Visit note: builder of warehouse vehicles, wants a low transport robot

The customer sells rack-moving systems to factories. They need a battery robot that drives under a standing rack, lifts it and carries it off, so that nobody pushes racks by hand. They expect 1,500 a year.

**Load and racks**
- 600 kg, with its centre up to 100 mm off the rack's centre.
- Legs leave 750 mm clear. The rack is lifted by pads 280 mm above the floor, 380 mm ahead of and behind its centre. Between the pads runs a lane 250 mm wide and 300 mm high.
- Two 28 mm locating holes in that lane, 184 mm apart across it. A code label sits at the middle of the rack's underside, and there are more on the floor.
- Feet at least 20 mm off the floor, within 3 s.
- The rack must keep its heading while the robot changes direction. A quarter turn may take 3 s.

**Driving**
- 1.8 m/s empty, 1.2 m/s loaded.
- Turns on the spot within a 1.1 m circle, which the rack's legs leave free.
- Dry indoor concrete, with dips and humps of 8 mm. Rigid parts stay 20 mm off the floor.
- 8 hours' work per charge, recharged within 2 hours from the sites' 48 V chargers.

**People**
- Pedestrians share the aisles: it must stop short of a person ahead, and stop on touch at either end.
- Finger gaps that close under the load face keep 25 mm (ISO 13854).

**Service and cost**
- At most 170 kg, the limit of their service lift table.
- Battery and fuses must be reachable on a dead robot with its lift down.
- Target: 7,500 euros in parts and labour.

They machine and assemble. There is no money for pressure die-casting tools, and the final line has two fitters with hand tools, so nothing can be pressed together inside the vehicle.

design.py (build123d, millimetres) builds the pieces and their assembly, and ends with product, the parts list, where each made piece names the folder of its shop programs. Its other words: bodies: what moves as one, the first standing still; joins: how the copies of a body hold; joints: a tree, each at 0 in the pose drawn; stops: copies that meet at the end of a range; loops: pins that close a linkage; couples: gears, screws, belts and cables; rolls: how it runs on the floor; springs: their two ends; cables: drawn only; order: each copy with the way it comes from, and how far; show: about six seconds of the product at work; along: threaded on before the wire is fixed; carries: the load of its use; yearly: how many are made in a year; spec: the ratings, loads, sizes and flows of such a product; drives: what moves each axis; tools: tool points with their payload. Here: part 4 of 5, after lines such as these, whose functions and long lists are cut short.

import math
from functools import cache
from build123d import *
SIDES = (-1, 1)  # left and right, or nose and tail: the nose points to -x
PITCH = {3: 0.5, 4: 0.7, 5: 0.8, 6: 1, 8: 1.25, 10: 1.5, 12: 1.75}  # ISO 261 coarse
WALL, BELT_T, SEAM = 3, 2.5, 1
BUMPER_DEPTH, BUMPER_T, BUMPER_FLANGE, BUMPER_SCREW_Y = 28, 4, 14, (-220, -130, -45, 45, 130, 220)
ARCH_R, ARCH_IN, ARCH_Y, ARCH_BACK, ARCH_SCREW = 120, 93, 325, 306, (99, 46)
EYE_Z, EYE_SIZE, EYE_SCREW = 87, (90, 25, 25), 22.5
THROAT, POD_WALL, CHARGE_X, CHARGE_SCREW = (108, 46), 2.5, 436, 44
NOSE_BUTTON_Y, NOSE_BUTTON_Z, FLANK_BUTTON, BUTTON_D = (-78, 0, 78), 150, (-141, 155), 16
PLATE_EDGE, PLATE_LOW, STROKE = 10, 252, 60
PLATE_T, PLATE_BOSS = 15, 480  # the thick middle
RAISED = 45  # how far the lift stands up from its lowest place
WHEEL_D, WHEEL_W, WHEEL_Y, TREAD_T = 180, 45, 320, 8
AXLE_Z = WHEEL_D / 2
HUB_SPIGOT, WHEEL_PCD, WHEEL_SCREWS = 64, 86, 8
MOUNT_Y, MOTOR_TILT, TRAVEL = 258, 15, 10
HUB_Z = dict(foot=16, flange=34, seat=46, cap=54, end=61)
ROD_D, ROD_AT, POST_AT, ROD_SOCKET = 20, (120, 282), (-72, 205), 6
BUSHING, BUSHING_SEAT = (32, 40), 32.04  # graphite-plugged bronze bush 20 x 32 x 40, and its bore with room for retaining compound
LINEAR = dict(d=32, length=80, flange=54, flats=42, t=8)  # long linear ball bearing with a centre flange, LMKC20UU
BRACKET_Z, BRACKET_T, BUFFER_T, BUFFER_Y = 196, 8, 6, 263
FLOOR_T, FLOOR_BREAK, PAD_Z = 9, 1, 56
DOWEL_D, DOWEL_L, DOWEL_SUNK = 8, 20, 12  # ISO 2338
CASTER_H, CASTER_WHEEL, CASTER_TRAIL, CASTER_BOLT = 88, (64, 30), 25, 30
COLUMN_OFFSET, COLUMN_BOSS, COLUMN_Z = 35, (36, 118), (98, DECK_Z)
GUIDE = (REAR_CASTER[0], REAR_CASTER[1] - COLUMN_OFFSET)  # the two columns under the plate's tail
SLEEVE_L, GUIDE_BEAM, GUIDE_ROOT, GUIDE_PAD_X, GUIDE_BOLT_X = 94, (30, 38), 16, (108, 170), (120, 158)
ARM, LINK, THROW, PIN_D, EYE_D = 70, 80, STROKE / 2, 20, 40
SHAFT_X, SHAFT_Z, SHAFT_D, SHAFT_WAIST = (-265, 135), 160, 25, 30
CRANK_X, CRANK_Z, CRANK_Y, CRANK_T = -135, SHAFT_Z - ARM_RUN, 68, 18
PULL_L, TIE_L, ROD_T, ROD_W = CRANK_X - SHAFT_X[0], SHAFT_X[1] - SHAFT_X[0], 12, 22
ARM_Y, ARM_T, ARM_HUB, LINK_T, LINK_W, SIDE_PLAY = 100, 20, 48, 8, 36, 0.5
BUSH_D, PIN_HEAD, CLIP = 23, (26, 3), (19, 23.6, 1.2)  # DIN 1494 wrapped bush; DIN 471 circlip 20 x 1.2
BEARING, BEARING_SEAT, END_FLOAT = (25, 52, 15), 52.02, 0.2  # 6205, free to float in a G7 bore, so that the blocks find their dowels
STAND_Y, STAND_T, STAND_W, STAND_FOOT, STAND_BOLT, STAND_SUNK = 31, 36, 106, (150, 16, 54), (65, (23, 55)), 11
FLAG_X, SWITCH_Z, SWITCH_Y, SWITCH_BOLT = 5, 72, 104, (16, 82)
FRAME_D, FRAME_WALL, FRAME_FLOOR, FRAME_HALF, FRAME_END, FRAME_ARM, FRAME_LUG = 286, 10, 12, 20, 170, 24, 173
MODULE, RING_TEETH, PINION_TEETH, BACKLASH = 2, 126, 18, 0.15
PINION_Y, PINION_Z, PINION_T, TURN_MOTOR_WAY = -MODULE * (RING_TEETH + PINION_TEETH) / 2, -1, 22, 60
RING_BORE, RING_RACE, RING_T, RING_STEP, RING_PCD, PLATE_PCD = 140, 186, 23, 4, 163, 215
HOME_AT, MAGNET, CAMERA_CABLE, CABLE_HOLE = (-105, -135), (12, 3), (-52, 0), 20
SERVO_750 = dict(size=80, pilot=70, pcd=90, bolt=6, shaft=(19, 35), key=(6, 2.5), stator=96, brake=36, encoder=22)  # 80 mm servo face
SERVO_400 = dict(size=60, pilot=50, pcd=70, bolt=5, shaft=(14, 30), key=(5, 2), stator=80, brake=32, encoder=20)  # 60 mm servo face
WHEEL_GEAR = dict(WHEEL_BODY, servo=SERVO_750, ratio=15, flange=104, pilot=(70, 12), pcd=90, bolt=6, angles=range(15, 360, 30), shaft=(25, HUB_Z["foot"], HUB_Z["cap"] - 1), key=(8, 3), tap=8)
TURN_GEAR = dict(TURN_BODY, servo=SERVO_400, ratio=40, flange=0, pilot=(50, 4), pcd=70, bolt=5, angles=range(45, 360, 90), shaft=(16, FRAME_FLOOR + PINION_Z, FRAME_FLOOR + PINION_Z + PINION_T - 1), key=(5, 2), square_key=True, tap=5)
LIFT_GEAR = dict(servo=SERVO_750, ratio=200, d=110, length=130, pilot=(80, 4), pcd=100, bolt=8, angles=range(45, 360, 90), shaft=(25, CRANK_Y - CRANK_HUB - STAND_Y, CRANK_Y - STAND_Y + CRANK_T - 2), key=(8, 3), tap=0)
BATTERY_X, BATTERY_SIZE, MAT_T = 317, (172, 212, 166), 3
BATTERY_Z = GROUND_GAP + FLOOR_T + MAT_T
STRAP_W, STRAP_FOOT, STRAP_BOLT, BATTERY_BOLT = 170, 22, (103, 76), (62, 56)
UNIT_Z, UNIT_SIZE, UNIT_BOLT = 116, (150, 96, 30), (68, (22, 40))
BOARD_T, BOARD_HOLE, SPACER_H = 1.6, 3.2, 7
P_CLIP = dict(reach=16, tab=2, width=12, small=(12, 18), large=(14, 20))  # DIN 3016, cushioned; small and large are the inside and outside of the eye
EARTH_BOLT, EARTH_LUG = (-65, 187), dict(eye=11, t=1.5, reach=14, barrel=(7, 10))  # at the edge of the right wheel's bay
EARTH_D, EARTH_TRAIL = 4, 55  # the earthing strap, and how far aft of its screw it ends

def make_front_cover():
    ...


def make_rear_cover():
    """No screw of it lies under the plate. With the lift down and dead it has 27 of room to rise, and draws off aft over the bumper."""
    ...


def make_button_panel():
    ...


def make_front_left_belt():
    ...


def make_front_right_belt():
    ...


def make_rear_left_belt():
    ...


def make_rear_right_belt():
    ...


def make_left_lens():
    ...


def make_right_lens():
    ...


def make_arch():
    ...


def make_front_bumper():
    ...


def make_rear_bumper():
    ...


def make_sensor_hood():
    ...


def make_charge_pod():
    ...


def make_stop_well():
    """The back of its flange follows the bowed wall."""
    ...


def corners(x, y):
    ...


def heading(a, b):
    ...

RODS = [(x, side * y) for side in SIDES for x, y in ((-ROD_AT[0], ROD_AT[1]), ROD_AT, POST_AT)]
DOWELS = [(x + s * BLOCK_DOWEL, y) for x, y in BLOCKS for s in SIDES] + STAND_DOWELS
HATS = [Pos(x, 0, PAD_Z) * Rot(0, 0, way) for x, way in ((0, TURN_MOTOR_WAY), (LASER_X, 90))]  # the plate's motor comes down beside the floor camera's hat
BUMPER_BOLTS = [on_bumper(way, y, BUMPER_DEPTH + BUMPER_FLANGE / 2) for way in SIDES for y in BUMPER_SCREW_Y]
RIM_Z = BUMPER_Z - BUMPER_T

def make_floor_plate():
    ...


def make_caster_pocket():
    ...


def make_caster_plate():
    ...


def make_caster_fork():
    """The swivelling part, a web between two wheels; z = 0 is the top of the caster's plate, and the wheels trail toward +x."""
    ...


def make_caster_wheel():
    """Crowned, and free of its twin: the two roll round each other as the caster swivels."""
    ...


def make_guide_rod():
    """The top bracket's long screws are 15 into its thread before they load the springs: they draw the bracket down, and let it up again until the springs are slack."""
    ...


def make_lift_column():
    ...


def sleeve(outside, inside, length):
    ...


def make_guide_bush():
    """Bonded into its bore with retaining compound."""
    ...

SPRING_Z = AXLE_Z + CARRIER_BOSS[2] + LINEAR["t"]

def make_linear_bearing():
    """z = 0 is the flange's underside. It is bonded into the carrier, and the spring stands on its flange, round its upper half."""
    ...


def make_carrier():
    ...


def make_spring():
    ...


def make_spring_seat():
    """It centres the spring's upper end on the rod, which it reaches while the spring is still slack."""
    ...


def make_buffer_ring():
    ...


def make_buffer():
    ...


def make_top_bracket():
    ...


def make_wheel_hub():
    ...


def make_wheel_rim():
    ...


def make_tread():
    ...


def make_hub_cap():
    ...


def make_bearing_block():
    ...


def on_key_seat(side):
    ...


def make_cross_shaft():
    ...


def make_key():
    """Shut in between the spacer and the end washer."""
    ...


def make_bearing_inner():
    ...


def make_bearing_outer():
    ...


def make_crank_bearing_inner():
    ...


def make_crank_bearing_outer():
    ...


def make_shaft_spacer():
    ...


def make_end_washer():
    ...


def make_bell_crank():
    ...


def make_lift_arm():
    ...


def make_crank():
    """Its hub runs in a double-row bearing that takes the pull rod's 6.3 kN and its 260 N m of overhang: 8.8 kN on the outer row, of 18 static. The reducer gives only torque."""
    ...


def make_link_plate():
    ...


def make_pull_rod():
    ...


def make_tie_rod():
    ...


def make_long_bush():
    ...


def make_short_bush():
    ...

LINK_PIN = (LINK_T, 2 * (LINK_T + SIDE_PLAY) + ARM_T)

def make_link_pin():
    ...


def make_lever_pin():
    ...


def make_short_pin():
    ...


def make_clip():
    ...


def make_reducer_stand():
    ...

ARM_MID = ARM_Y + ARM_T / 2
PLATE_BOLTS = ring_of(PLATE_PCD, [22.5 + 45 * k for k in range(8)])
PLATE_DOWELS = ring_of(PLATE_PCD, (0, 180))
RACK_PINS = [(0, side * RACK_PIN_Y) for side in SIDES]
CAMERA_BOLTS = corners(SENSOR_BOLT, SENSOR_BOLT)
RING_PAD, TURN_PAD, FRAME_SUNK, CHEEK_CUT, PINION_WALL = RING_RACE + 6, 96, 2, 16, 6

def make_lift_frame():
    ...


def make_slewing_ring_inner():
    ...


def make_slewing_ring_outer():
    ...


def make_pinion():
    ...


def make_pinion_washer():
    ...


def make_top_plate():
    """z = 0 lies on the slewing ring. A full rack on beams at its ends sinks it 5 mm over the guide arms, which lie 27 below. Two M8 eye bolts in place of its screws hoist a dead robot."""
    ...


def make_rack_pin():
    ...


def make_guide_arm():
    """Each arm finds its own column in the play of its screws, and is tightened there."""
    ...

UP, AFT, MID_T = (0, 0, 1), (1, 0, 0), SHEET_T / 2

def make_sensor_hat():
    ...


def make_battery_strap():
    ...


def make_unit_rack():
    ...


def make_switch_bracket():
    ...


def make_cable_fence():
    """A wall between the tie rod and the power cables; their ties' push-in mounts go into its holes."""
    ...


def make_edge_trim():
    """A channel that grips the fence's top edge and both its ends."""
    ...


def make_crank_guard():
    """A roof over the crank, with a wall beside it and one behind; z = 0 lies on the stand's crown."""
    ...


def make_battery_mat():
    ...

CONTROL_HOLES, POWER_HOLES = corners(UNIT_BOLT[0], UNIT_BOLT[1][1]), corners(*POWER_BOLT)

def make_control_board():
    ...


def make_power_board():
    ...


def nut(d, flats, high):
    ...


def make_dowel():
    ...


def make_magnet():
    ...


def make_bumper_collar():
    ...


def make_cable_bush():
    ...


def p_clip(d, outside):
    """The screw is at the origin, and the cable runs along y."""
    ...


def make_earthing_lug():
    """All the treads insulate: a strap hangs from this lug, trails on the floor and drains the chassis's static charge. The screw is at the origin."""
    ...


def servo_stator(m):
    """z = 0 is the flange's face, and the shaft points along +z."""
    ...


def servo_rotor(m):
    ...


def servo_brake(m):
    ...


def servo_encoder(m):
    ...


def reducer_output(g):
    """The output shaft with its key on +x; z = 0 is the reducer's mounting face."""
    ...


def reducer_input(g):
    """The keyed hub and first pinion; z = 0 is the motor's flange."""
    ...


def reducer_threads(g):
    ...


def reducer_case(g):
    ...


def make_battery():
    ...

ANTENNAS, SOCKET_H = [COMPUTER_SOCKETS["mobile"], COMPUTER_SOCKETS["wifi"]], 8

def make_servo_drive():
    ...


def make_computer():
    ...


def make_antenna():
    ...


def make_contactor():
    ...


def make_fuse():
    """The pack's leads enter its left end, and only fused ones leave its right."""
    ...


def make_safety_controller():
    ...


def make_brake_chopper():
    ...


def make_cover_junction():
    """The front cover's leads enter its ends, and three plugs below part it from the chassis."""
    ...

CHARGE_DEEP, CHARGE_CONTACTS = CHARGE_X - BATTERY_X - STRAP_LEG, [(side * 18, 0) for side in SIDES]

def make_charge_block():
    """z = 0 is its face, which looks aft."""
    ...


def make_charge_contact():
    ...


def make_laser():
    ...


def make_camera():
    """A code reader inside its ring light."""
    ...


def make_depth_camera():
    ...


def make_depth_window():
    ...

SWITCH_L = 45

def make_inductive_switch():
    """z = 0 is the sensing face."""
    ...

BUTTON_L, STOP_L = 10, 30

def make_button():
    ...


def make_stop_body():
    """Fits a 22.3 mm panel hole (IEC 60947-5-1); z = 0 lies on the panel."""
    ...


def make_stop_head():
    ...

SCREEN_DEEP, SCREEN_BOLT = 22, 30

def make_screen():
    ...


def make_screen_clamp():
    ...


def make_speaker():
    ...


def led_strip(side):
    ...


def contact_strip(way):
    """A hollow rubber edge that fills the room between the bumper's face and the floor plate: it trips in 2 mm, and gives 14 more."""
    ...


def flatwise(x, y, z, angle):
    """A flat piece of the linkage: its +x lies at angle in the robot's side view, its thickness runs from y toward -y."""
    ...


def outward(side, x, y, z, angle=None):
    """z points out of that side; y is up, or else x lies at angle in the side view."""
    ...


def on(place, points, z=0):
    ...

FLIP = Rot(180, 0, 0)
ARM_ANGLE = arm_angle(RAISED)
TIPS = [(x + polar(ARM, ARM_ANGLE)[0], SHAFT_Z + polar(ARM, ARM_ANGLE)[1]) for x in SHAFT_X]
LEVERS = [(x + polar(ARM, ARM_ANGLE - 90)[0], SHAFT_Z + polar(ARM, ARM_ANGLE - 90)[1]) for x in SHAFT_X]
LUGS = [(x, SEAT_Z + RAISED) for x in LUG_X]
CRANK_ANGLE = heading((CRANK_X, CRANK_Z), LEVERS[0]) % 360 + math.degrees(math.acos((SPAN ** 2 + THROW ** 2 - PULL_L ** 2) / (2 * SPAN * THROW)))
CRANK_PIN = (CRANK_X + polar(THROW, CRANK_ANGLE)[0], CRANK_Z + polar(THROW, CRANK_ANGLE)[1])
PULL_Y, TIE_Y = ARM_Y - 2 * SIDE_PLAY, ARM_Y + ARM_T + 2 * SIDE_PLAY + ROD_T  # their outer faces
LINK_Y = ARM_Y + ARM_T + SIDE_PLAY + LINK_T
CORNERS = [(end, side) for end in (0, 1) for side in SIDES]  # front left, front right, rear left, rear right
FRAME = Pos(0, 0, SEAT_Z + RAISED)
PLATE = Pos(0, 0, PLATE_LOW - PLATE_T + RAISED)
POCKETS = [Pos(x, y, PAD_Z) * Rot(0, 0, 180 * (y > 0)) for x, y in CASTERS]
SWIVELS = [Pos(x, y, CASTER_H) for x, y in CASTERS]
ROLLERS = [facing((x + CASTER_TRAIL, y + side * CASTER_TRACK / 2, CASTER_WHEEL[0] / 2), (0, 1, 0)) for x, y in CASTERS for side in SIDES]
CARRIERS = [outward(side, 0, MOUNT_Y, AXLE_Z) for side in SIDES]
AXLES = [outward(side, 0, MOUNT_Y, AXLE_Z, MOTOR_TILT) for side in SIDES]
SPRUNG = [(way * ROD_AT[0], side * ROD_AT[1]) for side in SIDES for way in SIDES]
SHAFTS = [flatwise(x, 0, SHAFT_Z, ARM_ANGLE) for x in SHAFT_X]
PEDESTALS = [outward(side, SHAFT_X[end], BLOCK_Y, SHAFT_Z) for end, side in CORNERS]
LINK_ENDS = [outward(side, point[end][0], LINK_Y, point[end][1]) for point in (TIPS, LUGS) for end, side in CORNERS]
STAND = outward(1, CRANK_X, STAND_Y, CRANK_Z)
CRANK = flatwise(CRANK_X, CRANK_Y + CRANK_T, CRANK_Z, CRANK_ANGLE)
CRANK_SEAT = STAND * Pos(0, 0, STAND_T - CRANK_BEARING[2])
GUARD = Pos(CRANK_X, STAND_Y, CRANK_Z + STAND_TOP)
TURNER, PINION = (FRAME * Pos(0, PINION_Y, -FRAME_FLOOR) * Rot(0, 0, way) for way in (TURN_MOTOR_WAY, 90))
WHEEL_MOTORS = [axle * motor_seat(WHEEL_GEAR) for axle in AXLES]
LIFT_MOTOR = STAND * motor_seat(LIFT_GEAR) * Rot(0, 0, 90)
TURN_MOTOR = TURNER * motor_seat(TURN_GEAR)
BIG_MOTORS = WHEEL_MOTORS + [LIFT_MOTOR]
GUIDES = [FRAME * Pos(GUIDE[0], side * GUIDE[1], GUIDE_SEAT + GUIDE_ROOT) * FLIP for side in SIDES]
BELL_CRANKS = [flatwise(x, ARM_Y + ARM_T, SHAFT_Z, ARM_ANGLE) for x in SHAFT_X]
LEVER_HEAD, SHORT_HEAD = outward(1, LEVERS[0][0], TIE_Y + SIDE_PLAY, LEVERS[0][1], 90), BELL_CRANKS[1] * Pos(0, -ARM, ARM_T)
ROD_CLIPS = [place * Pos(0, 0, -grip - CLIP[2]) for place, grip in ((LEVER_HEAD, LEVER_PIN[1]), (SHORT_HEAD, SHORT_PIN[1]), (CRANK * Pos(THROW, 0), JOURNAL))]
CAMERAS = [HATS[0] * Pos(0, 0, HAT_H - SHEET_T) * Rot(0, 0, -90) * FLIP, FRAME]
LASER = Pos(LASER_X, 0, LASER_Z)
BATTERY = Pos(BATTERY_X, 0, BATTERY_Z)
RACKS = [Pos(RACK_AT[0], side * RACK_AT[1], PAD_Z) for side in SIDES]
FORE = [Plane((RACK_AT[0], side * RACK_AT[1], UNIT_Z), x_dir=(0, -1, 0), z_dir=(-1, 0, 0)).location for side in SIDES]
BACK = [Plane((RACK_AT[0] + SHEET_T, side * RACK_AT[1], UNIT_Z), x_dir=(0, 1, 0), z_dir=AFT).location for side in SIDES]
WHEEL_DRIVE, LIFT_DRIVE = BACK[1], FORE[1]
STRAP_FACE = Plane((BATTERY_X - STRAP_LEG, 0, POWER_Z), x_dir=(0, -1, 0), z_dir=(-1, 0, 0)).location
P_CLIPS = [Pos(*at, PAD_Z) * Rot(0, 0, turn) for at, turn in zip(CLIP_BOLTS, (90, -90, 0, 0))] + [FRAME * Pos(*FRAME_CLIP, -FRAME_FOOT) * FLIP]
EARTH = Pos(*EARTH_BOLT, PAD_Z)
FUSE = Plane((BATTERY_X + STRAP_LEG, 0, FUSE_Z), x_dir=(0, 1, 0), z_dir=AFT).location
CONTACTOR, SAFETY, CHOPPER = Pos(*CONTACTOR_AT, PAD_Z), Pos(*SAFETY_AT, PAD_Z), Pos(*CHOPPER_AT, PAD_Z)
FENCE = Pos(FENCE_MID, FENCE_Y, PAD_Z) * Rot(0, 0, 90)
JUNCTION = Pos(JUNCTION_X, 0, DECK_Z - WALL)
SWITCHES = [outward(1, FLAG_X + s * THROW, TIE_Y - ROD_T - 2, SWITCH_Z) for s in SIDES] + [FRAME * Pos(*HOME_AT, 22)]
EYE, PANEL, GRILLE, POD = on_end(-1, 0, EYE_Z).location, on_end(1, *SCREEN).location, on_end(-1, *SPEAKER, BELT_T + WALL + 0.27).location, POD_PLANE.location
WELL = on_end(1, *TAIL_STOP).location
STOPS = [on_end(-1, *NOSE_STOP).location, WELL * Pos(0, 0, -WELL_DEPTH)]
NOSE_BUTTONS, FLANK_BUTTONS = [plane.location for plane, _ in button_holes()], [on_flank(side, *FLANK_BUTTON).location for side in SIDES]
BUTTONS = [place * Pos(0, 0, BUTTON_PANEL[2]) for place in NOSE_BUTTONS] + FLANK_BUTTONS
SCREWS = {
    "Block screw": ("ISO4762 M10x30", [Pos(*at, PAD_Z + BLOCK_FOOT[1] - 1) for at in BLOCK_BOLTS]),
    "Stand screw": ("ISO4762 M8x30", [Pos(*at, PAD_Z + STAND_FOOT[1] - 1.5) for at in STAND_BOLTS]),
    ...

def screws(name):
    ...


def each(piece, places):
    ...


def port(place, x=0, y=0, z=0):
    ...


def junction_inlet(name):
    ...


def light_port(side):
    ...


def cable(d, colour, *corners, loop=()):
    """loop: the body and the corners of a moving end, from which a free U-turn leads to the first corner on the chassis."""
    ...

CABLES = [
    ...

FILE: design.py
    cable(3, "white", light_port(-1), (-283, -307, 157), (-283, -298, 164), (-309, -128, 164), (-309, -128, 204), junction_inlet("left_light")),  # left light
    cable(3, "white", light_port(1), (-283, 307, 157), (-283, 291, 168), (-309, 125, 168), (-309, 125, 204), junction_inlet("right_light")),  # right light
    cable(3, "white", port(GRILLE, z=-16), (-398, -193, 124), (-398, -193, 168), (-316, -120, 168), (-316, -120, 204), junction_inlet("speaker")),  # speaker
    cable(EARTH_D, "black", port(EARTH, EARTH_LUG["reach"], z=-EARTH_LUG["barrel"][1]), *[port(EARTH, x, z=EARTH_D / 2 - PAD_Z) for x in (EARTH_LUG["reach"], EARTH_TRAIL)]),  # earthing strap, whose end trails on the floor
]


if __name__ == "__main__":
    assembly = Compound(children=[
        Pos() * make_floor_plate(),  # Floor plate-1
        *each(make_dowel(), [Pos(*at, PAD_Z - DOWEL_SUNK) for at in DOWELS] + on(PLATE, PLATE_DOWELS, -DOWEL_SUNK)),  # Dowel
        *each(make_caster_pocket(), POCKETS),  # Caster pocket
        *each(make_caster_plate(), SWIVELS),  # Caster plate
        *each(make_caster_fork(), SWIVELS),  # Caster fork
        *each(make_caster_wheel(), ROLLERS),  # Caster wheel
        *each(make_guide_rod(), [Pos(*at, PAD_Z - ROD_SOCKET) for at in RODS]),  # Guide rod
        *each(make_buffer_ring(), [Pos(*at, PAD_Z) for at in SPRUNG]),  # Buffer ring
        *each(make_spring(), [Pos(*at, SPRING_Z) for at in SPRUNG]),  # Spring
        *each(make_spring_seat(), [Pos(*at, BRACKET_Z) for at in SPRUNG]),  # Spring seat
        *each(make_top_bracket(), [Pos(0, 0, BRACKET_Z + BRACKET_T) * FLIP, Pos(0, 0, BRACKET_Z)]),  # Top bracket
        *each(make_buffer(), [Pos(0, side * BUFFER_Y, BRACKET_Z) for side in SIDES]),  # Buffer
        *each(make_carrier(), CARRIERS),  # Carrier
        *each(make_linear_bearing(), [Pos(*at, SPRING_Z - LINEAR["t"]) for at in SPRUNG]),  # Linear bearing
        *each(reducer_case(WHEEL_GEAR), AXLES),  # Wheel reducer
        *each(reducer_input(WHEEL_GEAR), WHEEL_MOTORS),  # Wheel reducer input
        *each(reducer_output(WHEEL_GEAR), AXLES),  # Wheel reducer output
        *each(servo_stator(SERVO_750), BIG_MOTORS),  # Motor stator
        *each(servo_rotor(SERVO_750), BIG_MOTORS),  # Motor rotor
        *each(servo_brake(SERVO_750), BIG_MOTORS),  # Motor brake
        *each(servo_encoder(SERVO_750), BIG_MOTORS),  # Motor encoder
        *each(make_wheel_hub(), AXLES),  # Wheel hub
        *each(make_hub_cap(), [axle * Pos(0, 0, HUB_Z["cap"]) for axle in AXLES]),  # Hub cap
        *each(make_wheel_rim(), AXLES),  # Wheel rim
        *each(make_tread(), AXLES),  # Tread
        STAND * make_reducer_stand(),  # Reducer stand-1
        STAND * reducer_case(LIFT_GEAR),  # Lift reducer-1
        LIFT_MOTOR * reducer_input(LIFT_GEAR),  # Lift reducer input-1
        outward(1, CRANK_X, STAND_Y, CRANK_Z, CRANK_ANGLE + 180) * reducer_output(LIFT_GEAR),  # Lift reducer output-1
        CRANK * make_crank(),  # Crank-1
        CRANK_SEAT * make_crank_bearing_inner(),  # Crank bearing inner ring-1
        CRANK_SEAT * make_crank_bearing_outer(),  # Crank bearing outer ring-1
        GUARD * make_crank_guard(),  # Crank guard-1
        *each(make_bearing_block(), PEDESTALS),  # Bearing block
        *each(make_bearing_outer(), PEDESTALS),  # Bearing outer ring
        *each(make_bearing_inner(), PEDESTALS),  # Bearing inner ring
        *each(make_cross_shaft(), SHAFTS),  # Cross shaft
        *each(make_shaft_spacer(), [p * Pos(0, 0, BEARING[2]) for p in PEDESTALS]),  # Shaft spacer
        *each(make_key(), [SHAFTS[end] * on_key_seat(-side).location for end, side in CORNERS]),  # Key
        *each(make_lift_arm(), [flatwise(x, -ARM_Y, SHAFT_Z, ARM_ANGLE) for x in SHAFT_X]),  # Lift arm
        *each(make_bell_crank(), BELL_CRANKS),  # Bell crank
        *each(make_end_washer(), [outward(side, SHAFT_X[end], ARM_Y + ARM_T, SHAFT_Z) for end, side in CORNERS]),  # End washer
        flatwise(LEVERS[0][0], PULL_Y, LEVERS[0][1], heading(LEVERS[0], CRANK_PIN)) * make_pull_rod(),  # Pull rod-1
        flatwise(LEVERS[0][0], TIE_Y, LEVERS[0][1], 0) * make_tie_rod(),  # Tie rod-1
        *each(make_short_bush(), [flatwise(x, y, z, 0) for (x, z), y in ((LEVERS[0], PULL_Y), (CRANK_PIN, PULL_Y), (LEVERS[0], TIE_Y), (LEVERS[1], TIE_Y))]),  # Short bush
        *each(make_long_bush(), [p * Pos(0, 0, ARM_Y - LINK_Y) for p in LINK_ENDS]),  # Long bush
        LEVER_HEAD * make_lever_pin(),  # Lever pin-1
        SHORT_HEAD * make_short_pin(),  # Short pin-1
        *each(make_link_plate(), [outward(side, TIPS[end][0], y, TIPS[end][1], heading(TIPS[end], LUGS[end])) for y in (LINK_Y - LINK_T, LINK_Y - LINK_PIN[1]) for end, side in CORNERS]),  # Link plate
        *each(make_link_pin(), LINK_ENDS),  # Link pin
        *each(make_clip(), [p * Pos(0, 0, -LINK_PIN[1] - CLIP[2]) * Rot(0, 0, 90 - 90 * side) for p, (end, side) in zip(LINK_ENDS, 2 * CORNERS)] + ROD_CLIPS),  # Clip
        FRAME * make_lift_frame(),  # Lift frame-1
        FRAME * make_slewing_ring_inner(),  # Slewing ring inner-1
        FRAME * Pos(0, 0, RING_STEP) * make_slewing_ring_outer(),  # Slewing ring outer-1
        TURNER * reducer_case(TURN_GEAR),  # Plate reducer-1
        TURN_MOTOR * reducer_input(TURN_GEAR),  # Plate reducer input-1
        PINION * reducer_output(TURN_GEAR),  # Plate reducer output-1
        TURN_MOTOR * servo_stator(SERVO_400),  # Plate motor stator-1
        TURN_MOTOR * servo_rotor(SERVO_400),  # Plate motor rotor-1
        TURN_MOTOR * servo_brake(SERVO_400),  # Plate motor brake-1
        TURN_MOTOR * servo_encoder(SERVO_400),  # Plate motor encoder-1
        PINION * Pos(0, 0, FRAME_FLOOR + PINION_Z) * make_pinion(),  # Pinion-1
        FRAME * Pos(0, PINION_Y, PINION_Z + PINION_T) * make_pinion_washer(),  # Pinion washer-1
        *each(make_guide_arm(), GUIDES),  # Guide arm
        *each(make_guide_bush(), [guide * Pos(0, 0, SLEEVE_L - BUSHING[1]) for guide in GUIDES]),  # Guide bush
        *each(make_lift_column(), [Pos(GUIDE[0], side * GUIDE[1], COLUMN_Z[0]) for side in SIDES]),  # Lift column
        PLATE * make_top_plate(),  # Top plate-1
        *each(make_rack_pin(), on(PLATE, RACK_PINS, PLATE_T)),  # Rack pin
        PLATE * Pos(*HOME_AT) * make_magnet(),  # Home magnet-1
        Pos(BATTERY_X, 0, BATTERY_Z - MAT_T) * make_battery_mat(),  # Battery mat-1
        BATTERY * make_battery(),  # Battery-1
        Pos(BATTERY_X, 0, PAD_Z) * make_battery_strap(),  # Battery strap-1
        POD * make_charge_block(),  # Charge block-1
        *each(make_charge_contact(), on(POD, CHARGE_CONTACTS)),  # Charge contact
        STRAP_FACE * Pos(0, 0, SPACER_H) * make_power_board(),  # Power board-1
        BACK[0] * Pos(0, 0, SPACER_H) * make_control_board(),  # Control board-1
        *each(sleeve(6, BOARD_HOLE, SPACER_H), on(BACK[0], CONTROL_HOLES) + on(STRAP_FACE, POWER_HOLES)),  # Board spacer
        *each(make_unit_rack(), RACKS),  # Unit rack
        *each(make_servo_drive(), [WHEEL_DRIVE, LIFT_DRIVE]),  # Servo drive
        FORE[0] * make_computer(),  # Computer-1

        *each(make_antenna(), on(FORE[0], ANTENNAS, UNIT_SIZE[2] + SOCKET_H)),  # Antenna
        CONTACTOR * make_contactor(),  # Contactor-1
        FUSE * make_fuse(),  # Fuse-1
        SAFETY * make_safety_controller(),  # Safety controller-1
        CHOPPER * make_brake_chopper(),  # Brake chopper-1
        FENCE * make_cable_fence(),  # Cable fence-1
        FENCE * make_edge_trim(),  # Edge trim-1
        JUNCTION * make_cover_junction(),  # Cover junction-1
        *each(make_sensor_hat(), HATS),  # Sensor hat
        *each(make_camera(), CAMERAS),  # Camera
        LASER * make_laser(),  # Laser scanner-1
        Pos(FLAG_X, SWITCH_Y, PAD_Z) * Rot(0, 0, 90) * make_switch_bracket(),  # Switch bracket-1
        *each(make_inductive_switch(), SWITCHES[:2]),  # End switch
        SWITCHES[2] * make_inductive_switch(),  # Home switch-1
        *each(nut(12, 18, 6), [outward(1, FLAG_X + s * THROW, SWITCH_Y, SWITCH_Z) for s in SIDES] + [FRAME * Pos(*HOME_AT, -FRAME_SUNK)]),  # Switch nut
        *each(p_clip(*P_CLIP["small"]), P_CLIPS[:2]),  # Small P-clip
        *each(p_clip(*P_CLIP["large"]), P_CLIPS[2:]),  # Large P-clip
        FRAME * Pos(*CAMERA_CABLE, -FRAME_FLOOR) * make_cable_bush(),  # Cable bush-1
        EARTH * make_earthing_lug(),  # Earthing lug-1
        Pos() * make_front_bumper(),  # Front bumper-1
        Pos() * make_rear_bumper(),  # Rear bumper-1
        *each(make_bumper_collar(), [Pos(*at, RIM_Z) for at in BUMPER_BOLTS]),  # Bumper collar
        Pos() * contact_strip(-1),  # Front contact strip-1
        Pos() * contact_strip(1),  # Rear contact strip-1
        Pos() * make_front_cover(),  # Front cover-1
        Pos() * make_rear_cover(),  # Rear cover-1
        Pos() * make_front_left_belt(),  # Front left belt panel-1
        Pos() * make_front_right_belt(),  # Front right belt panel-1
        Pos() * make_rear_left_belt(),  # Rear left belt panel-1
        Pos() * make_rear_right_belt(),  # Rear right belt panel-1
        Pos() * make_left_lens(),  # Left lens-1
        Pos() * make_right_lens(),  # Right lens-1
        Pos() * led_strip(-1),  # Left light strip-1
        Pos() * led_strip(1),  # Right light strip-1
        *each(make_arch(), [outward(side, 0, ARCH_BACK, AXLE_Z) for side in SIDES]),  # Wheel arch
        Pos() * make_sensor_hood(),  # Sensor hood-1
        EYE * make_depth_camera(),  # Depth camera-1
        EYE * Pos(0, 0, EYE_SIZE[2] - 2) * make_depth_window(),  # Depth camera window-1
        POD * make_charge_pod(),  # Charge pod-1
        WELL * make_stop_well(),  # Stop well-1
        *each(make_stop_body(), STOPS),  # Stop button
        *each(make_stop_head(), STOPS),  # Stop button head
        *each(nut(22, 27, 5), [stop * Pos(0, 0, -5 - panel) for stop, panel in zip(STOPS, (WALL + 0.16, 2))]),  # Stop nut
        Pos() * make_button_panel(),  # Button panel-1
        *each(make_button(), BUTTONS),  # Button
        *each(nut(BUTTON_D, 19, 3), [b * Pos(0, 0, -WALL - 3 - 0.08 * (k < 3)) for k, b in enumerate(NOSE_BUTTONS + FLANK_BUTTONS)]),  # Button nut
        PANEL * make_screen(),  # Touchscreen-1
        PANEL * make_screen_clamp(),  # Screen clamp-1
        GRILLE * make_speaker(),  # Speaker-1
        *screws("Block screw"),  # Block screw
        *screws("Stand screw"),  # Stand screw
        *screws("Pocket screw"),  # Pocket screw
        *screws("Caster screw"),  # Caster screw
        *screws("Column screw"),  # Column screw
        *screws("Rod screw"),  # Rod screw
        *screws("Top bracket screw"),  # Top bracket screw
        *screws("Carrier screw"),  # Carrier screw
        *screws("Motor screw"),  # Motor screw
        *screws("Plate motor screw"),  # Plate motor screw
        *screws("Hub screw"),  # Hub screw
        *screws("Wheel screw"),  # Wheel screw
        *screws("Shaft screw"),  # Shaft screw
        *screws("Lift reducer screw"),  # Lift reducer screw
        *screws("Crank screw"),  # Crank screw
        *screws("Lever screw"),  # Lever screw
        *screws("Guard screw"),  # Guard screw
        *screws("Plate reducer screw"),  # Plate reducer screw
        *screws("Pinion screw"),  # Pinion screw
        *screws("Ring screw"),  # Ring screw
        *screws("Guide screw"),  # Guide screw
        *screws("Plate screw"),  # Plate screw
        *screws("Rack pin screw"),  # Rack pin screw
        *screws("Rack camera screw"),  # Rack camera screw
        *screws("Floor camera screw"),  # Floor camera screw
        *screws("Laser screw"),  # Laser screw
        *screws("Bracket screw"),  # Bracket screw
        *screws("Battery screw"),  # Battery screw
        *screws("Power part screw"),  # Power part screw
        *screws("Fuse screw"),  # Fuse screw
        *screws("Unit screw"),  # Unit screw
        *screws("Board screw"),  # Board screw
        *screws("Charge block screw"),  # Charge block screw
        *screws("P-clip screw"),  # P-clip screw
        *screws("Earthing screw"),  # Earthing screw
        *screws("Pod screw"),  # Pod screw
        *screws("Bumper screw"),  # Bumper screw
        *screws("Skirt screw"),  # Skirt screw
        *screws("Deck screw"),  # Deck screw
        *screws("Arch screw"),  # Arch screw
        *screws("Hood screw"),  # Hood screw
        *screws("Depth camera screw"),  # Depth camera screw
        *screws("Screen screw"),  # Screen screw
    ])


# ---------------------------------------------------------------- The product
def n(name, *numbers):
    """Copies by their numbers."""
    return [f"{name}-{k}" for k in numbers]


def lot(name, k=0, size=None):
    """The k-th lot of so many screws of one name, or all of them."""
    size = size or len(SCREWS[name][1])
    return n(name, *range(k * size + 1, (k + 1) * size + 1))


def made(name, material, finish, **more):
    return {name: {"folder": name.lower().replace(" ", "_"), "material": material, "finish": finish, **more}}


def bought(name, what, finish, grams, material="aluminium", **more):
    return {name: {"bought": what, "finish": finish, "material": material, "grams": grams, **more}}


def thread(d, a, b, male=False, pitch=None):
    return {"male": male, "d": d, "pitch": pitch or PITCH[d], "from": list(a), "to": list(b)}


def blind(d, places, z0, z1):
    return [thread(d, (x, y, z0), (x, y, z1)) for x, y in places]


def reducer(name, what, g, grams):
    end = g["shaft"][2]
    tap = {"threads": [thread(g["tap"], (0, 0, end), (0, 0, end - 2.2 * g["tap"]))]} if g["tap"] else {}
    return (bought(name, what, "#3a3d42 paint", grams[0], threads=[thread(*hole) for hole in reducer_threads(g)])
            | bought(name + " input", what, "steel", grams[1], "steel") | bought(name + " output", what, "steel", grams[2], "steel", **tap))


def motor(name, what, grams):
    looks = (("stator", "#1b1c1f paint", "steel"), ("rotor", "steel", "steel"), ("brake", "#2b2d31 paint", "steel"), ("encoder", "black plastic", "PA6-GF30"))
    return {k: v for (part, finish, material), g in zip(looks, grams) for k, v in bought(f"{name} {part}", what, finish, g, material).items()}


def axis_of(place):
    return list(Plane(place).z_dir)


def hinge(name, parent, at, axis, **more):
    return {"name": name, "type": "hinge", "on": parent, "moves": name, "at": list(at), "axis": list(axis), **more}


def put(copies, way=None, travel=300, **more):
    return {"put": [copies] if isinstance(copies, str) else copies, **({"from": list(way), "travel": travel} if way else {}), **more}


def drive_in(name, k=0, size=None):
    """A lot of parallel screws goes in along its axis."""
    copies = lot(name, k, size)
    return put(copies, axis_of(SCREWS[name][1][int(copies[0].rpartition("-")[2]) - 1]), 50)


def group(name, *steps):
    return {"group": name, "steps": [s for step in steps for s in (step if isinstance(step, list) else [step])]}


BLACK, ORANGE, DARK, ZINC = "#1f2124 plastic", "#ff6a13 plastic", "#26282c paint", "zinc steel"
A356, S355, TURNING = "aluminium A356", "structural steel S355", "free-cutting steel 11SMnPb30"
CASTER = "twin-wheel swivel caster on ball bearings, 2 x 64 x 30 crowned polyurethane, 450 kg, fork ends trimmed to 23 off the floor"
SLEWING = "slewing ring, four-point, module 2 x 126 outside teeth"
BALLS = "sealed double-row angular contact ball bearing 3208, 40 x 80 x 30.2"
STOP = "emergency stop button 22 mm, twist to release, two NC contacts, 24 V 5 A"
CHARGER = "charging contact block 60 V 35 A"
DEPTH = "depth camera 90 x 25, USB 5 V 2 W"
PIECES = (
    made("Floor plate", A356, "aluminium") | made("Caster pocket", A356, "aluminium") | made("Carrier", A356, "aluminium")
    | made("Bearing block", A356, DARK) | made("Reducer stand", A356, "aluminium") | made("Lift frame", A356, DARK)
    | made("Guide rod", "hardened shaft steel", "steel") | made("Lift column", "hardened shaft steel", "steel")
    | made("Spring", "spring steel", "blackened steel") | made("Spring seat", "acetal (POM)", "white plastic") | made("Buffer ring", "rubber NBR", "black rubber") | made("Battery mat", "rubber EPDM", "black rubber")
    | made("Top bracket", S355, ZINC) | made("Wheel hub", "steel C45", ZINC) | made("Hub cap", TURNING, "blackened steel")
    | made("Wheel rim", "cast iron", "#3b3e41 paint") | made("Tread", "TPU", "#4a4840 rubber")
    | made("Cross shaft", "alloy steel 42CrMo4", "blackened steel") | made("Shaft spacer", TURNING, "blackened steel") | made("End washer", TURNING, "blackened steel")
    | made("Bell crank", S355, "blackened steel") | made("Lift arm", S355, "blackened steel") | made("Crank", "alloy steel 42CrMo4", "blackened steel")
    | made("Link plate", S355, "blackened steel") | made("Pull rod", S355, "blackened steel") | made("Tie rod", S355, "blackened steel")
    | made("Link pin", "case-hardening steel 16MnCr5", "blackened steel") | made("Lever pin", "case-hardening steel 16MnCr5", "blackened steel") | made("Short pin", "case-hardening steel 16MnCr5", "blackened steel")
    | made("Pinion", "case-hardening steel 16MnCr5", "blackened steel") | made("Pinion washer", TURNING, "blackened steel")
    | made("Guide arm", A356, DARK) | made("Cable fence", "mild steel S235", ZINC)
    | made("Top plate", "aluminium 6061-T6", "#a4a8b2 paint") | made("Rack pin", "stainless steel 303", "stainless steel")
    | made("Battery strap", "mild steel S235", ZINC) | made("Unit rack", "mild steel S235", ZINC) | made("Sensor hat", "mild steel S235", ZINC) | made("Switch bracket", "mild steel S235", ZINC)
    | made("Power board", "FR4", "green plastic") | made("Control board", "FR4", "green plastic")
    | made("Front cover", "PC-ABS", BLACK) | made("Rear cover", "PC-ABS", BLACK) | made("Wheel arch", "PC-ABS", BLACK)
    | made("Sensor hood", "PC-ABS", BLACK) | made("Charge pod", "PC-ABS V0", BLACK) | made("Stop well", "PC-ABS", BLACK) | made("Button panel", "PC-ABS", BLACK)
    | made("Front left belt panel", "PC-ABS", ORANGE) | made("Front right belt panel", "PC-ABS", ORANGE) | made("Rear left belt panel", "PC-ABS", ORANGE) | made("Rear right belt panel", "PC-ABS", ORANGE)
    | made("Left lens", "PC", "#35c24a plastic") | made("Right lens", "PC", "#35c24a plastic")
    | made("Front bumper", "rubber EPDM", "#2a2d32 rubber") | made("Rear bumper", "rubber EPDM", "#2a2d32 rubber") | made("Crank guard", "mild steel S235", DARK)
    | reducer("Wheel reducer", "right-angle reducer 15:1, planetary input stage and 90 mm spiral bevel head, 40 N m, 60 peak", WHEEL_GEAR, (3300, 340, 650))
    | reducer("Lift reducer", "planetary reducer 200:1, 110 mm, 260 N m", LIFT_GEAR, (6800, 240, 750))
    | reducer("Plate reducer", "right-angle planetary reducer 40:1, 60 mm, 40 N m, 64 peak, taper roller output for 3.2 kN radial", TURN_GEAR, (1700, 140, 260))
    | motor("Motor", "brushless servo motor 48 V 750 W 2.4 N m with brake and safety-rated sine encoder", (2000, 800, 650, 100))
    | motor("Plate motor", "brushless servo motor 48 V 400 W 1.27 N m with brake and safety-rated sine encoder", (1000, 380, 380, 70))
    | bought("Caster plate", CASTER, ZINC, 500, "steel", threads=blind(8, corners(CASTER_BOLT, CASTER_BOLT), 0, -8))
    | bought("Caster fork", CASTER, ZINC, 420, "steel") | bought("Caster wheel", CASTER, "#8a3b1e rubber", 360, "polyurethane on steel")
    | bought("Slewing ring inner", SLEWING, "blackened steel", 1900, "steel")
    | bought("Slewing ring outer", SLEWING, "blackened steel", 3900, "steel", threads=blind(8, PLATE_BOLTS, RING_T, 0))
    | bought("Guide bush", "graphite-plugged bronze bush 20 x 32 x 40", "bronze", 145, "bronze") | bought("Linear bearing", "linear ball bearing LMKC20UU, 20 x 32 x 80, centre flange", "steel", 260, "steel")
    | bought("Crank bearing inner ring", BALLS, "steel", 200, "steel") | bought("Crank bearing outer ring", BALLS, "steel", 380, "steel")
    | bought("Long bush", "wrapped PTFE-lined bronze bush 20 x 23 x 20", "bronze", 16, "bronze") | bought("Short bush", "wrapped PTFE-lined bronze bush 20 x 23 x 12", "bronze", 10, "bronze")
    | bought("Clip", "circlip DIN 471 20 x 1.2", "blackened steel", 1.4, "spring steel", flexible=True) | bought("Key", "parallel key DIN 6885 B 8 x 7 x 20", "steel", 9, "steel")
    | {"Bearing inner ring": {"bought": "BEARING 6205"}, "Bearing outer ring": {"bought": "BEARING 6205"}, "Dowel": {"bought": "ISO2338 8x20"}}
    | {"Buffer": {"bought": "FOOT 20x6"}, "Home magnet": {"bought": "MAGNET 12x3"}, "Switch nut": {"bought": "ISO4035 M12x1"}}
    | bought("Board spacer", "spacer 3.2 x 6 x 7", "white plastic", 0.2, "PA6") | bought("Bumper collar", "flanged spacer 5.3 x 8 x 3.5", ZINC, 2, "steel")
    | bought("Small P-clip", "cushioned P-clip DIN 3016, 12 x 12", ZINC, 6, "steel") | bought("Large P-clip", "cushioned P-clip DIN 3016, 14 x 12", ZINC, 7, "steel")
    | bought("Cable bush", "ribbed push-in cable bush 16 x 20 x 12", "black plastic", 2, "PA6") | bought("Edge trim", "clip-on edge trim 7 x 10 with a steel core, for 3 mm sheet", "black rubber", 35, "rubber")
    | bought("Earthing lug", "angled M5 lug, sold crimped to an antistatic drag strap with a conductive sheath", ZINC, 4, "copper")
    | bought("Battery", "LiFePO4 battery pack 48 V 25 Ah with BMS protection, thermistor, 50 A charge fuse and on/off input", "#24282e paint", 14000, "steel", threads=blind(5, corners(*BATTERY_BOLT), BATTERY_SIZE[2], BATTERY_SIZE[2] - 12))
    | bought("Charge block", CHARGER, "black plastic", 200, "PA6-GF30 V0", threads=blind(4, [(s * CHARGE_SCREW, 0) for s in SIDES], 0, -10)) | bought("Charge contact", CHARGER, "copper", 12, "copper")
    | bought("Servo drive", "two-axis servo drive 48 V, 2 x 20 A, 50 A peak, CAN, two-channel safe torque off, brake outputs with a supply of their own, encoder loop-through", "#2e3238 paint", 700)
    | bought("Computer", "fanless navigation computer 24 V 15 W with 5G and Wi-Fi radio", "aluminium", 600, threads=[thread(6, (*at, UNIT_SIZE[2] + SOCKET_H), (*at, UNIT_SIZE[2] + 1), pitch=0.75) for at in ANTENNAS])
    | bought("Antenna", "stub antenna, SMA", "black plastic", 8, "ABS", threads=[thread(6, (0, 0, 0), (0, 0, -6), True, 0.75)])
    | bought("Safety controller", "safety controller 24 V 6 W, PL e, 16 safe inputs, speed monitor for two encoders, eight safe outputs, two force-guided relay outputs of 3 A", "#d9b310 plastic", 400, "PC")
    | bought("Brake chopper", "brake chopper 56 V with its resistor, 1.5 kW peak", "aluminium", 400) | bought("Cover junction", "potted harness junction with three keyed plugs", "black plastic", 70, "PA6")
    | bought("Contactor", "DC contactor 100 A with mirror contact, coil 24 V 6 W", "black plastic", 190, "PBT-GF30") | bought("Fuse", "covered fuse block 80 V with minus bar, fuses of 80 A and 7.5 A", "#8f1d1d plastic", 220, "PBT-GF30")
    | bought("Camera", "code reading camera with ring light 24 V 4 W", "black paint", 180, threads=blind(4, CAMERA_BOLTS, 0, 10))
    | bought("Laser scanner", "safety laser scanner 24 V 4 W, PL d, 3 m protective field, four field sets on two pairs of inputs, two OSSD outputs", "#121315 plastic", 450, threads=blind(4, CAMERA_BOLTS, 0, 10))
    | bought("Depth camera", DEPTH, "aluminium", 72, threads=blind(3, [(s * EYE_SCREW, 0) for s in SIDES], 0, 7)) | bought("Depth camera window", DEPTH, "black plastic", 3, "PC")
    | bought("End switch", "inductive proximity switch M12, 4 mm range, 24 V", "chrome", 25, "brass", threads=[thread(12, (0, 0, 0), (0, 0, 7 - SWITCH_L), True, 1)])
    | bought("Home switch", "magnetic switch M12 24 V", "#c8294a plastic", 15, "PBT-GF30", threads=[thread(12, (0, 0, 0), (0, 0, 7 - SWITCH_L), True, 1)])
    | bought("Button", "piezo push button 16 mm 24 V, continuous signal", "stainless steel", 10, "stainless steel", threads=[thread(BUTTON_D, (0, 0, 0), (0, 0, -BUTTON_L), True, 1)])
    | bought("Button nut", "panel nut M16x1", "chrome", 3, "brass", threads=[thread(BUTTON_D, (0, 0, 0), (0, 0, 3), pitch=1)])
    | bought("Stop button", STOP, "#c9a21a plastic", 30, "PA6", threads=[thread(22, (0, 0, 0), (0, 0, -14), True, 1)]) | bought("Stop button head", STOP, "#d81e3c plastic", 8, "PA6")
    | bought("Stop nut", "panel nut M22x1", "black plastic", 2, "PA6", threads=[thread(22, (0, 0, 0), (0, 0, 5), pitch=1)])
    | bought("Touchscreen", "touchscreen 3.5 inch 24 V 2 W", "#0e1114 plastic", 130, "ABS", threads=blind(3, [(s * SCREEN_BOLT, 0) for s in SIDES], -SCREEN_DEEP, 8 - SCREEN_DEEP))
    | bought("Screen clamp", "panel clamp of the touchscreen", ZINC, 35, "steel") | bought("Speaker", "speaker 40 mm 8 ohm 2 W with adhesive gasket", "black plastic", 30, "ABS")
    | bought("Left light strip", "flexible LED strip 24 V 2 W, green, left", "white plastic", 6, "PVC") | bought("Right light strip", "flexible LED strip 24 V 2 W, green, right", "white plastic", 6, "PVC")
    | bought("Front contact strip", "hollow safety contact strip 24 x 18, normally closed, four wires, 24 V, front", "yellow rubber", 190, "rubber") | bought("Rear contact strip", "hollow safety contact strip 24 x 18, normally closed, four wires, 24 V, rear", "yellow rubber", 180, "rubber")
    | {name: {"bought": standard, "finish": ZINC if name == "Plate screw" else "blackened steel"} for name, (standard, _) in SCREWS.items()}
)

HANDS = ("left", "right")
CORNER_NAMES = [f"{end} {hand}" for end in ("front", "rear") for hand in HANDS]
ENDS = ("front", "rear")
ACROSS = (0, -1, 0)
FLOOR_DOWELS, RING_DOWELS = n("Dowel", *range(1, len(DOWELS) + 1)), n("Dowel", len(DOWELS) + 1, len(DOWELS) + 2)
ROLLER_NAMES = [f"{name} caster wheel {twin}" for name in CORNER_NAMES for twin in "ab"]
bodies, joints, joins, couples, loops = {"chassis": ["Floor plate-1"]}, [], [], [], []


def gearmotor(name, parent, place, gear, k, motor_name, m, follows, ratio):
    """The rotor of a motor, with the reducer's input keyed on it."""
    bodies[name] = [f"{motor_name} rotor-{m}", f"{gear} input-{k}"]
    joints.append(hinge(name, parent, place.position, axis_of(place)))
    couples.append({"follows": name, "drive": follows, "ratio": ratio, "between": [f"{gear} input-{k}", f"{gear} output-{k}"], "unit": True})


for k, (hand, side) in enumerate(zip(HANDS, SIDES)):
    c, carrier, wheel = k + 1, f"{hand} suspension", f"{hand} wheel"
    bodies[carrier] = [f"{p}-{c}" for p in ("Carrier", "Wheel reducer", "Motor stator", "Motor brake", "Motor encoder")] + n("Linear bearing", 2 * k + 1, 2 * k + 2) + lot("Carrier screw", k, 6) + lot("Motor screw", k, 4)
    bodies[wheel] = [f"{p}-{c}" for p in ("Wheel reducer output", "Wheel hub", "Hub cap", "Hub screw", "Wheel rim", "Tread")] + lot("Wheel screw", k, WHEEL_SCREWS)
    joints += [{"name": carrier, "type": "slide", "on": "chassis", "moves": carrier, "at": [0, side * ROD_AT[1], AXLE_Z], "axis": UP, "range": [-TRAVEL, TRAVEL]},
               hinge(wheel, carrier, (0, side * (WHEEL_Y - WHEEL_W / 2), AXLE_Z), ACROSS)]
    gearmotor(f"{hand} rotor", carrier, WHEEL_MOTORS[k], "Wheel reducer", c, "Motor", c, wheel, WHEEL_GEAR["ratio"])
    joins += [[f"Tread-{c}", f"Wheel rim-{c}", "overmould"], [f"Buffer-{c}", f"Top bracket-{c}", "glue"], [f"Guide bush-{c}", f"Guide arm-{c}", "glue"]]
    joins += [[bearing, f"Carrier-{c}", "glue"] for bearing in n("Linear bearing", 2 * k + 1, 2 * k + 2)]
    Hand = hand.capitalize()
    joins += [[f"Front {hand} belt panel-1", "Front cover-1", "glue"], [f"Rear {hand} belt panel-1", "Rear cover-1", "glue"], [f"{Hand} lens-1", "Front cover-1", "glue"], [f"{Hand} light strip-1", f"{Hand} lens-1", "glue"]]

for k, name in enumerate(CORNER_NAMES):
    bodies[f"{name} swivel"] = n("Caster fork", k + 1)
    joints.append(hinge(f"{name} swivel", "chassis", SWIVELS[k].position, UP))
for k, name in enumerate(ROLLER_NAMES):
    bodies[name] = n("Caster wheel", k + 1)
    joints.append(hinge(name, f"{CORNER_NAMES[k // 2]} swivel", ROLLERS[k].position, ACROSS))

bodies["crank"] = ["Lift reducer output-1", "Crank-1", "Crank screw-1", "Crank bearing inner ring-1", "Clip-11"]
bodies["pull rod"], bodies["tie rod"] = ["Pull rod-1"] + n("Short bush", 1, 2), ["Tie rod-1"] + n("Short bush", 3, 4)
bodies["lift"] = (["Lift frame-1", "Slewing ring inner-1", "Plate reducer-1", "Plate motor stator-1", "Plate motor brake-1", "Plate motor encoder-1", "Camera-2", "Home switch-1", "Switch nut-3"]
                  + ["Cable bush-1", "Large P-clip-3", "P-clip screw-5"]
                  + n("Guide arm", 1, 2) + n("Guide bush", 1, 2) + n("Long bush", 5, 6, 7, 8)
                  + [s for name in ("Ring screw", "Guide screw", "Plate reducer screw", "Plate motor screw", "Rack camera screw") for s in lot(name)])
bodies["plate"] = ["Slewing ring outer-1", "Top plate-1", "Home magnet-1"] + RING_DOWELS + n("Rack pin", 1, 2) + lot("Rack pin screw") + lot("Plate screw")
bodies["pinion"] = ["Plate reducer output-1", "Pinion-1", "Pinion washer-1", "Pinion screw-1"]
# Half a turn of the crank, from dead centre to dead centre, is the stroke, and the lift needs no other stop. The end switches see the tie rod's flag without touching it.
# The crank could turn all round; its range here is the half turn that the controller uses
joints += [hinge("crank", "chassis", (CRANK_X, CRANK_Y, CRANK_Z), ACROSS, range=[180 - CRANK_ANGLE, 360 - CRANK_ANGLE]),
           {"name": "lift", "type": "slide", "on": "chassis", "moves": "lift", "at": list(FRAME.position), "axis": UP, "range": [-RAISED, STROKE - RAISED]},
           hinge("plate", "lift", PLATE.position, UP), hinge("pinion", "lift", TURNER.position, UP),
           hinge("pull rod", "crank", (CRANK_PIN[0], PULL_Y - ROD_T / 2, CRANK_PIN[1]), ACROSS)]
# The slewing ring is shifted in the play of its screws to set the backlash.
couples.append({"follows": "pinion", "drive": "plate", "ratio": -RING_TEETH / PINION_TEETH, "between": ["Pinion-1", "Slewing ring outer-1"]})
gearmotor("lift rotor", "chassis", LIFT_MOTOR, "Lift reducer", 1, "Motor", 3, "crank", LIFT_GEAR["ratio"])
gearmotor("plate rotor", "lift", TURN_MOTOR, "Plate reducer", 1, "Plate motor", 1, "pinion", TURN_GEAR["ratio"])
for end, name in enumerate(ENDS):
    pair = (2 * end + 1, 2 * end + 2)
    bodies[f"{name} shaft"] = ([f"{p}-{end + 1}" for p in ("Cross shaft", "Lift arm", "Bell crank")] + (["Short pin-1", "Clip-10"] if end else ["Lever pin-1", "Lever screw-1", "Clip-9"])
                               + [c for p in ("Bearing inner ring", "Shaft spacer", "Key", "End washer", "Shaft screw", "Long bush") for c in n(p, *pair)])
    joints.append(hinge(f"{name} shaft", "chassis", SHAFTS[end].position, ACROSS))
    End = name.capitalize()
    joins.append([f"{End} contact strip-1", f"{End} bumper-1", "glue"])
joints.append(hinge("tie rod", "front shaft", (LEVERS[0][0], TIE_Y - ROD_T / 2, LEVERS[0][1]), ACROSS))
loops += [{"between": ["pull rod", "front shaft"], "at": [LEVERS[0][0], PULL_Y - ROD_T / 2, LEVERS[0][1]], "axis": ACROSS},
          {"between": ["tie rod", "rear shaft"], "at": [LEVERS[1][0], TIE_Y - ROD_T / 2, LEVERS[1][1]], "axis": ACROSS}]
for k, (end, side) in enumerate(CORNERS):
    c, name = k + 1, f"{CORNER_NAMES[k]} link"
    bodies[name] = [copy for p in ("Link plate", "Link pin", "Clip") for copy in n(p, c, c + 4)]
    joints.append(hinge(name, f"{ENDS[end]} shaft", (TIPS[end][0], side * ARM_MID, TIPS[end][1]), ACROSS))
    loops.append({"between": [name, "lift"], "at": [LUGS[end][0], side * ARM_MID, LUGS[end][1]], "axis": ACROSS})
    joins += [[f"Bearing inner ring-{c}", f"Cross shaft-{end + 1}", "press"],
              [f"Long bush-{c}", f"{'Bell crank' if side > 0 else 'Lift arm'}-{end + 1}", "press"], [f"Long bush-{c + 4}", "Lift frame-1", "press"],
              [f"Short bush-{c}", "Pull rod-1" if k < 2 else "Tie rod-1", "press"]]
    joins += [[f"Link pin-{p}", f"Link plate-{c}", "press"] for p in (c, c + 4)]
joins += [["Short pin-1", "Bell crank-2", "press"], ["Stop well-1", "Rear cover-1", "glue"], ["Cover junction-1", "Front cover-1", "glue"],
          ["Crank bearing inner ring-1", "Crank-1", "press"], ["Crank bearing outer ring-1", "Reducer stand-1", "glue"], ["Cable bush-1", "Lift frame-1", "press"],
          ["Home magnet-1", "Top plate-1", "glue"], ["Speaker-1", "Front cover-1", "glue"], ["Battery mat-1", "Floor plate-1", "glue"],
          ["Button panel-1", "Front cover-1", "glue"], ["Edge trim-1", "Cable fence-1", "clamp"]]
joins += [[dowel, "Floor plate-1", "press"] for dowel in FLOOR_DOWELS] + [[dowel, "Slewing ring outer-1", "press"] for dowel in RING_DOWELS]
joins += [[ring, "Floor plate-1", "glue"] for ring in n("Buffer ring", 1, 2, 3, 4)]

DOWN, AHEAD, LEFT, RIGHT = (0, 0, -1), (-1, 0, 0), (0, -1, 0), (0, 1, 0)


def behind(place):
    return [-v for v in axis_of(place)]


def motor_steps(place, gear, k, motor_name, m, screw, batch):
    return [put([f"{gear}{part}-{k}" for part in ("", " input", " output")]),
            put([f"{motor_name} {part}-{m}" for part in ("stator", "rotor", "brake", "encoder")], behind(place), 60), drive_in(screw, batch, 4)]


def shaft_steps(end):
    steps = [put(f"Cross shaft-{end + 1}")]
    for k, side in ((2 * end + 1, -1), (2 * end + 2, 1)):
        out, lever = (0, side, 0), f"{'Bell crank' if side > 0 else 'Lift arm'}-{end + 1}"
        pin = [put("Short pin-1", LEFT, 50)] if lever == "Bell crank-2" else []
        steps += [put([f"Bearing inner ring-{k}", f"Bearing outer ring-{k}"], out, 80), put(f"Bearing block-{k}", out, 80), put(f"Shaft spacer-{k}", out, 60), put(f"Key-{k}", out, 30),
                  group(f"arm {k}", put(lever), put(f"Long bush-{k}", out, 30), pin), put(f"@arm {k}", out, 40), put(f"End washer-{k}", out, 20), drive_in("Shaft screw", k - 1, 1)]
    return steps


def link_steps(k):
    out, inward = (0, CORNERS[k][1], 0), (0, -CORNERS[k][1], 0)
    return [group(f"link {k + 1}", put(f"Link plate-{k + 1}"), put(n("Link pin", k + 1, k + 5), out, 50)), put(f"@link {k + 1}", out, 42),
            put(f"Link plate-{k + 5}", inward, 14), put(n("Clip", k + 1, k + 5), inward, 6)]


def module_steps(k):
    c, out = k + 1, (0, SIDES[k], 0)
    return [group(f"wheel {c}", put(f"Wheel rim-{c}"), put(f"Tread-{c}", in_place="poured")),
            group(f"carrier {c}", put(f"Carrier-{c}"), put(n("Linear bearing", 2 * k + 1, 2 * k + 2), UP, 60)),
            group(f"drive module {c}", motor_steps(WHEEL_MOTORS[k], "Wheel reducer", c, "Motor", c, "Motor screw", k), put(f"@carrier {c}", out, 80), drive_in("Carrier screw", k, 6),
                  put(f"Wheel hub-{c}", out, 60), put(f"Hub cap-{c}", out, 20), drive_in("Hub screw", k, 1), put(f"@wheel {c}", out, 60), drive_in("Wheel screw", k, WHEEL_SCREWS)),
            put(f"@drive module {c}", UP), put(n("Spring", 2 * k + 1, 2 * k + 2), UP), put(n("Spring seat", 2 * k + 1, 2 * k + 2), UP),
            group(f"top bracket {c}", put(f"Top bracket-{c}"), put(f"Buffer-{c}", DOWN, 20)), put(f"@top bracket {c}", UP), drive_in("Top bracket screw", k, 3)]


def pocket_steps(k):
    c = k + 1
    column = [put(f"Lift column-{k - 1}", UP, 50), drive_in("Column screw", k - 2, 1)] if k > 1 else []
    way = dict(path=[[0, 0, 8], [-10, 0, 0], [0, 0, 250]]) if k == 1 else dict(way=UP)  # the front right one comes down ahead of the lever pin
    return [group(f"caster {c}", put(f"Caster pocket-{c}"), column, put([f"Caster plate-{c}", f"Caster fork-{c}"] + n("Caster wheel", 2 * k + 1, 2 * k + 2), DOWN, 60), drive_in("Caster screw", k, 4)),
            put(f"@caster {c}", **way), drive_in("Pocket screw", k, 4)]


def stop_steps(k):
    return [put([f"Stop button-{k + 1}", f"Stop button head-{k + 1}"], axis_of(STOPS[k]), 60), put(f"Stop nut-{k + 1}", behind(STOPS[k]), 40)]


def bumper_steps(k):
    End, count = ENDS[k].capitalize(), len(BUMPER_SCREW_Y)
    return [group(f"{ENDS[k]} bumper", put(f"{End} bumper-1"), put(f"{End} contact strip-1", DOWN, 30)), put(f"@{ENDS[k]} bumper", UP),
            put(n("Bumper collar", *range(k * count + 1, (k + 1) * count + 1)), UP, 20), drive_in("Bumper screw", k, count)]


# Each cable is laid and plugged in as soon as the parts at its ends are in. The front cover is wired to its junction on the bench, and its three plugs are joined while it is held
# 250 up, on loops of 400; the rear cover's two are joined while it stands 200 aft, on loops of 350. Those steps are left out
# The rear cover comes off with the robot dead and the plate on, by twelve screws from outside: four of the arches, two of the pod and six of the skirt. The fuses and the pack's plugs
# lie just behind it, and the pack with its strap lifts 21 and draws out aft. The front cover comes off with the lift up and the plate turned across.
# The top bracket screws are 15 into the rods before the springs bear: they draw the springs down, and let them out again before they leave their threads.
order = [
    put("Floor plate-1"), put(FLOOR_DOWELS, UP, 30), put(["Safety controller-1", "Brake chopper-1"], UP), drive_in("Power part screw", 0, 4),
    *bumper_steps(0), *bumper_steps(1), put(n("Small P-clip", 1, 2) + n("Large P-clip", 1, 2), UP), drive_in("P-clip screw", 0, 4), put("Earthing lug-1", UP), drive_in("Earthing screw"),
    group("battery", put("Battery-1"), put("Battery strap-1", UP), drive_in("Battery screw"), put(n("Board spacer", 5, 6, 7, 8), AHEAD, 30), put("Power board-1", AHEAD, 60), drive_in("Board screw", 1, 4),
          put(["Charge block-1"] + n("Charge contact", 1, 2), AFT, 60), drive_in("Charge block screw"), put("Fuse-1", AFT, 60), drive_in("Fuse screw")),
    put("Battery mat-1", UP), put("@battery", UP), drive_in("Bracket screw", 0, 4),
    group("floor camera", put("Sensor hat-1"), put("Camera-1", DOWN, 60), drive_in("Floor camera screw")), put("@floor camera", UP), drive_in("Bracket screw", 2, 2),
    group("end switches", put("Switch bracket-1"), put(n("End switch", 1, 2), RIGHT, 50), put(n("Switch nut", 1, 2), RIGHT, 30)), put("@end switches", UP), drive_in("Bracket screw", 4, 2),
    group("crank", put("Crank-1"), put(["Crank bearing inner ring-1", "Crank bearing outer ring-1"], LEFT, 30)),
    group("lift drive", motor_steps(LIFT_MOTOR, "Lift reducer", 1, "Motor", 3, "Motor screw", 2), put("Reducer stand-1", RIGHT, 100), drive_in("Lift reducer screw"), put("@crank", RIGHT, 60), drive_in("Crank screw")),
    put("@lift drive", UP), drive_in("Stand screw"),
    group("pull rod", put("Pull rod-1"), put(n("Short bush", 1, 2), RIGHT, 20)), put("@pull rod", path=[[0, 20, 0], [0, 0, 200]]), put("Clip-11", RIGHT, 20), put("Crank guard-1", UP), drive_in("Guard screw"),
    *[step for end in (0, 1) for step in (group(f"{ENDS[end]} shaft", shaft_steps(end)), put(f"@{ENDS[end]} shaft", UP), drive_in("Block screw", end, 4))],
    group("tie rod", put("Tie rod-1"), put(n("Short bush", 3, 4), RIGHT, 20)), put("@tie rod", RIGHT, 250), put("Clip-10", RIGHT, 20),
    put("Lever pin-1", RIGHT, 70), put("Clip-9", path=[[0, -4.5, 0], [45, 0, 0], [0, 0, 150]]), drive_in("Lever screw"),
    *[step for k in range(4) for step in pocket_steps(k)],
    put("Cable fence-1", UP), drive_in("Bracket screw", 7, 2), put("Edge trim-1", UP, 80), put("Contactor-1", UP), drive_in("Power part screw", 2, 2),

    put(n("Guide rod", *range(1, 7)), UP), drive_in("Rod screw"), put(n("Buffer ring", 1, 2, 3, 4), UP), *module_steps(0), *module_steps(1),
    group("plate drive", motor_steps(TURN_MOTOR, "Plate reducer", 1, "Plate motor", 1, "Plate motor screw", 0)),
    group("slewing ring", put(["Slewing ring inner-1", "Slewing ring outer-1"]), put(RING_DOWELS, UP, 30)),
    group("lift frame", put("Lift frame-1"), put(n("Long bush", 5, 7), LEFT, 30), put(n("Long bush", 6, 8), RIGHT, 30), put("Camera-2", UP, 60), drive_in("Rack camera screw"),
          put("@plate drive", DOWN, 80), drive_in("Plate reducer screw"), put("Pinion-1", UP, 40), put("Pinion washer-1", UP, 20), drive_in("Pinion screw"),
          put("@slewing ring", UP, 60), drive_in("Ring screw"), put("Home switch-1", UP, 60), put("Switch nut-3", UP, 40),
          put("Cable bush-1", UP, 40), put("Large P-clip-3", DOWN, 40), drive_in("P-clip screw", 4, 1)),
    put("@lift frame", UP), *[step for k in range(4) for step in link_steps(k)],
    *[step for c in (1, 2) for step in (group(f"guide {c}", put(f"Guide arm-{c}"), put(f"Guide bush-{c}", DOWN, 60)), put(f"@guide {c}", UP))], drive_in("Guide screw"),
    group("control rack", put("Unit rack-1"), put("Computer-1", AHEAD, 40), drive_in("Unit screw", 0, 4), put(n("Antenna", 1, 2), AHEAD, 20),
          put(n("Board spacer", 1, 2, 3, 4), AFT, 60), put("Control board-1", AFT, 60), drive_in("Board screw", 0, 4)),
    group("drive rack", put("Unit rack-2"), put("Servo drive-2", AHEAD, 40), drive_in("Unit screw", 1, 4), put("Servo drive-1", AFT, 60), drive_in("Unit screw", 2, 4)),
    put("@control rack", UP), put("@drive rack", UP), drive_in("Bracket screw", 5, 2), drive_in("Bracket screw", 6, 2),
    group("laser", put("Sensor hat-2"), put("Laser scanner-1", UP, 40), drive_in("Laser screw")), put("@laser", UP), drive_in("Bracket screw", 3, 2),
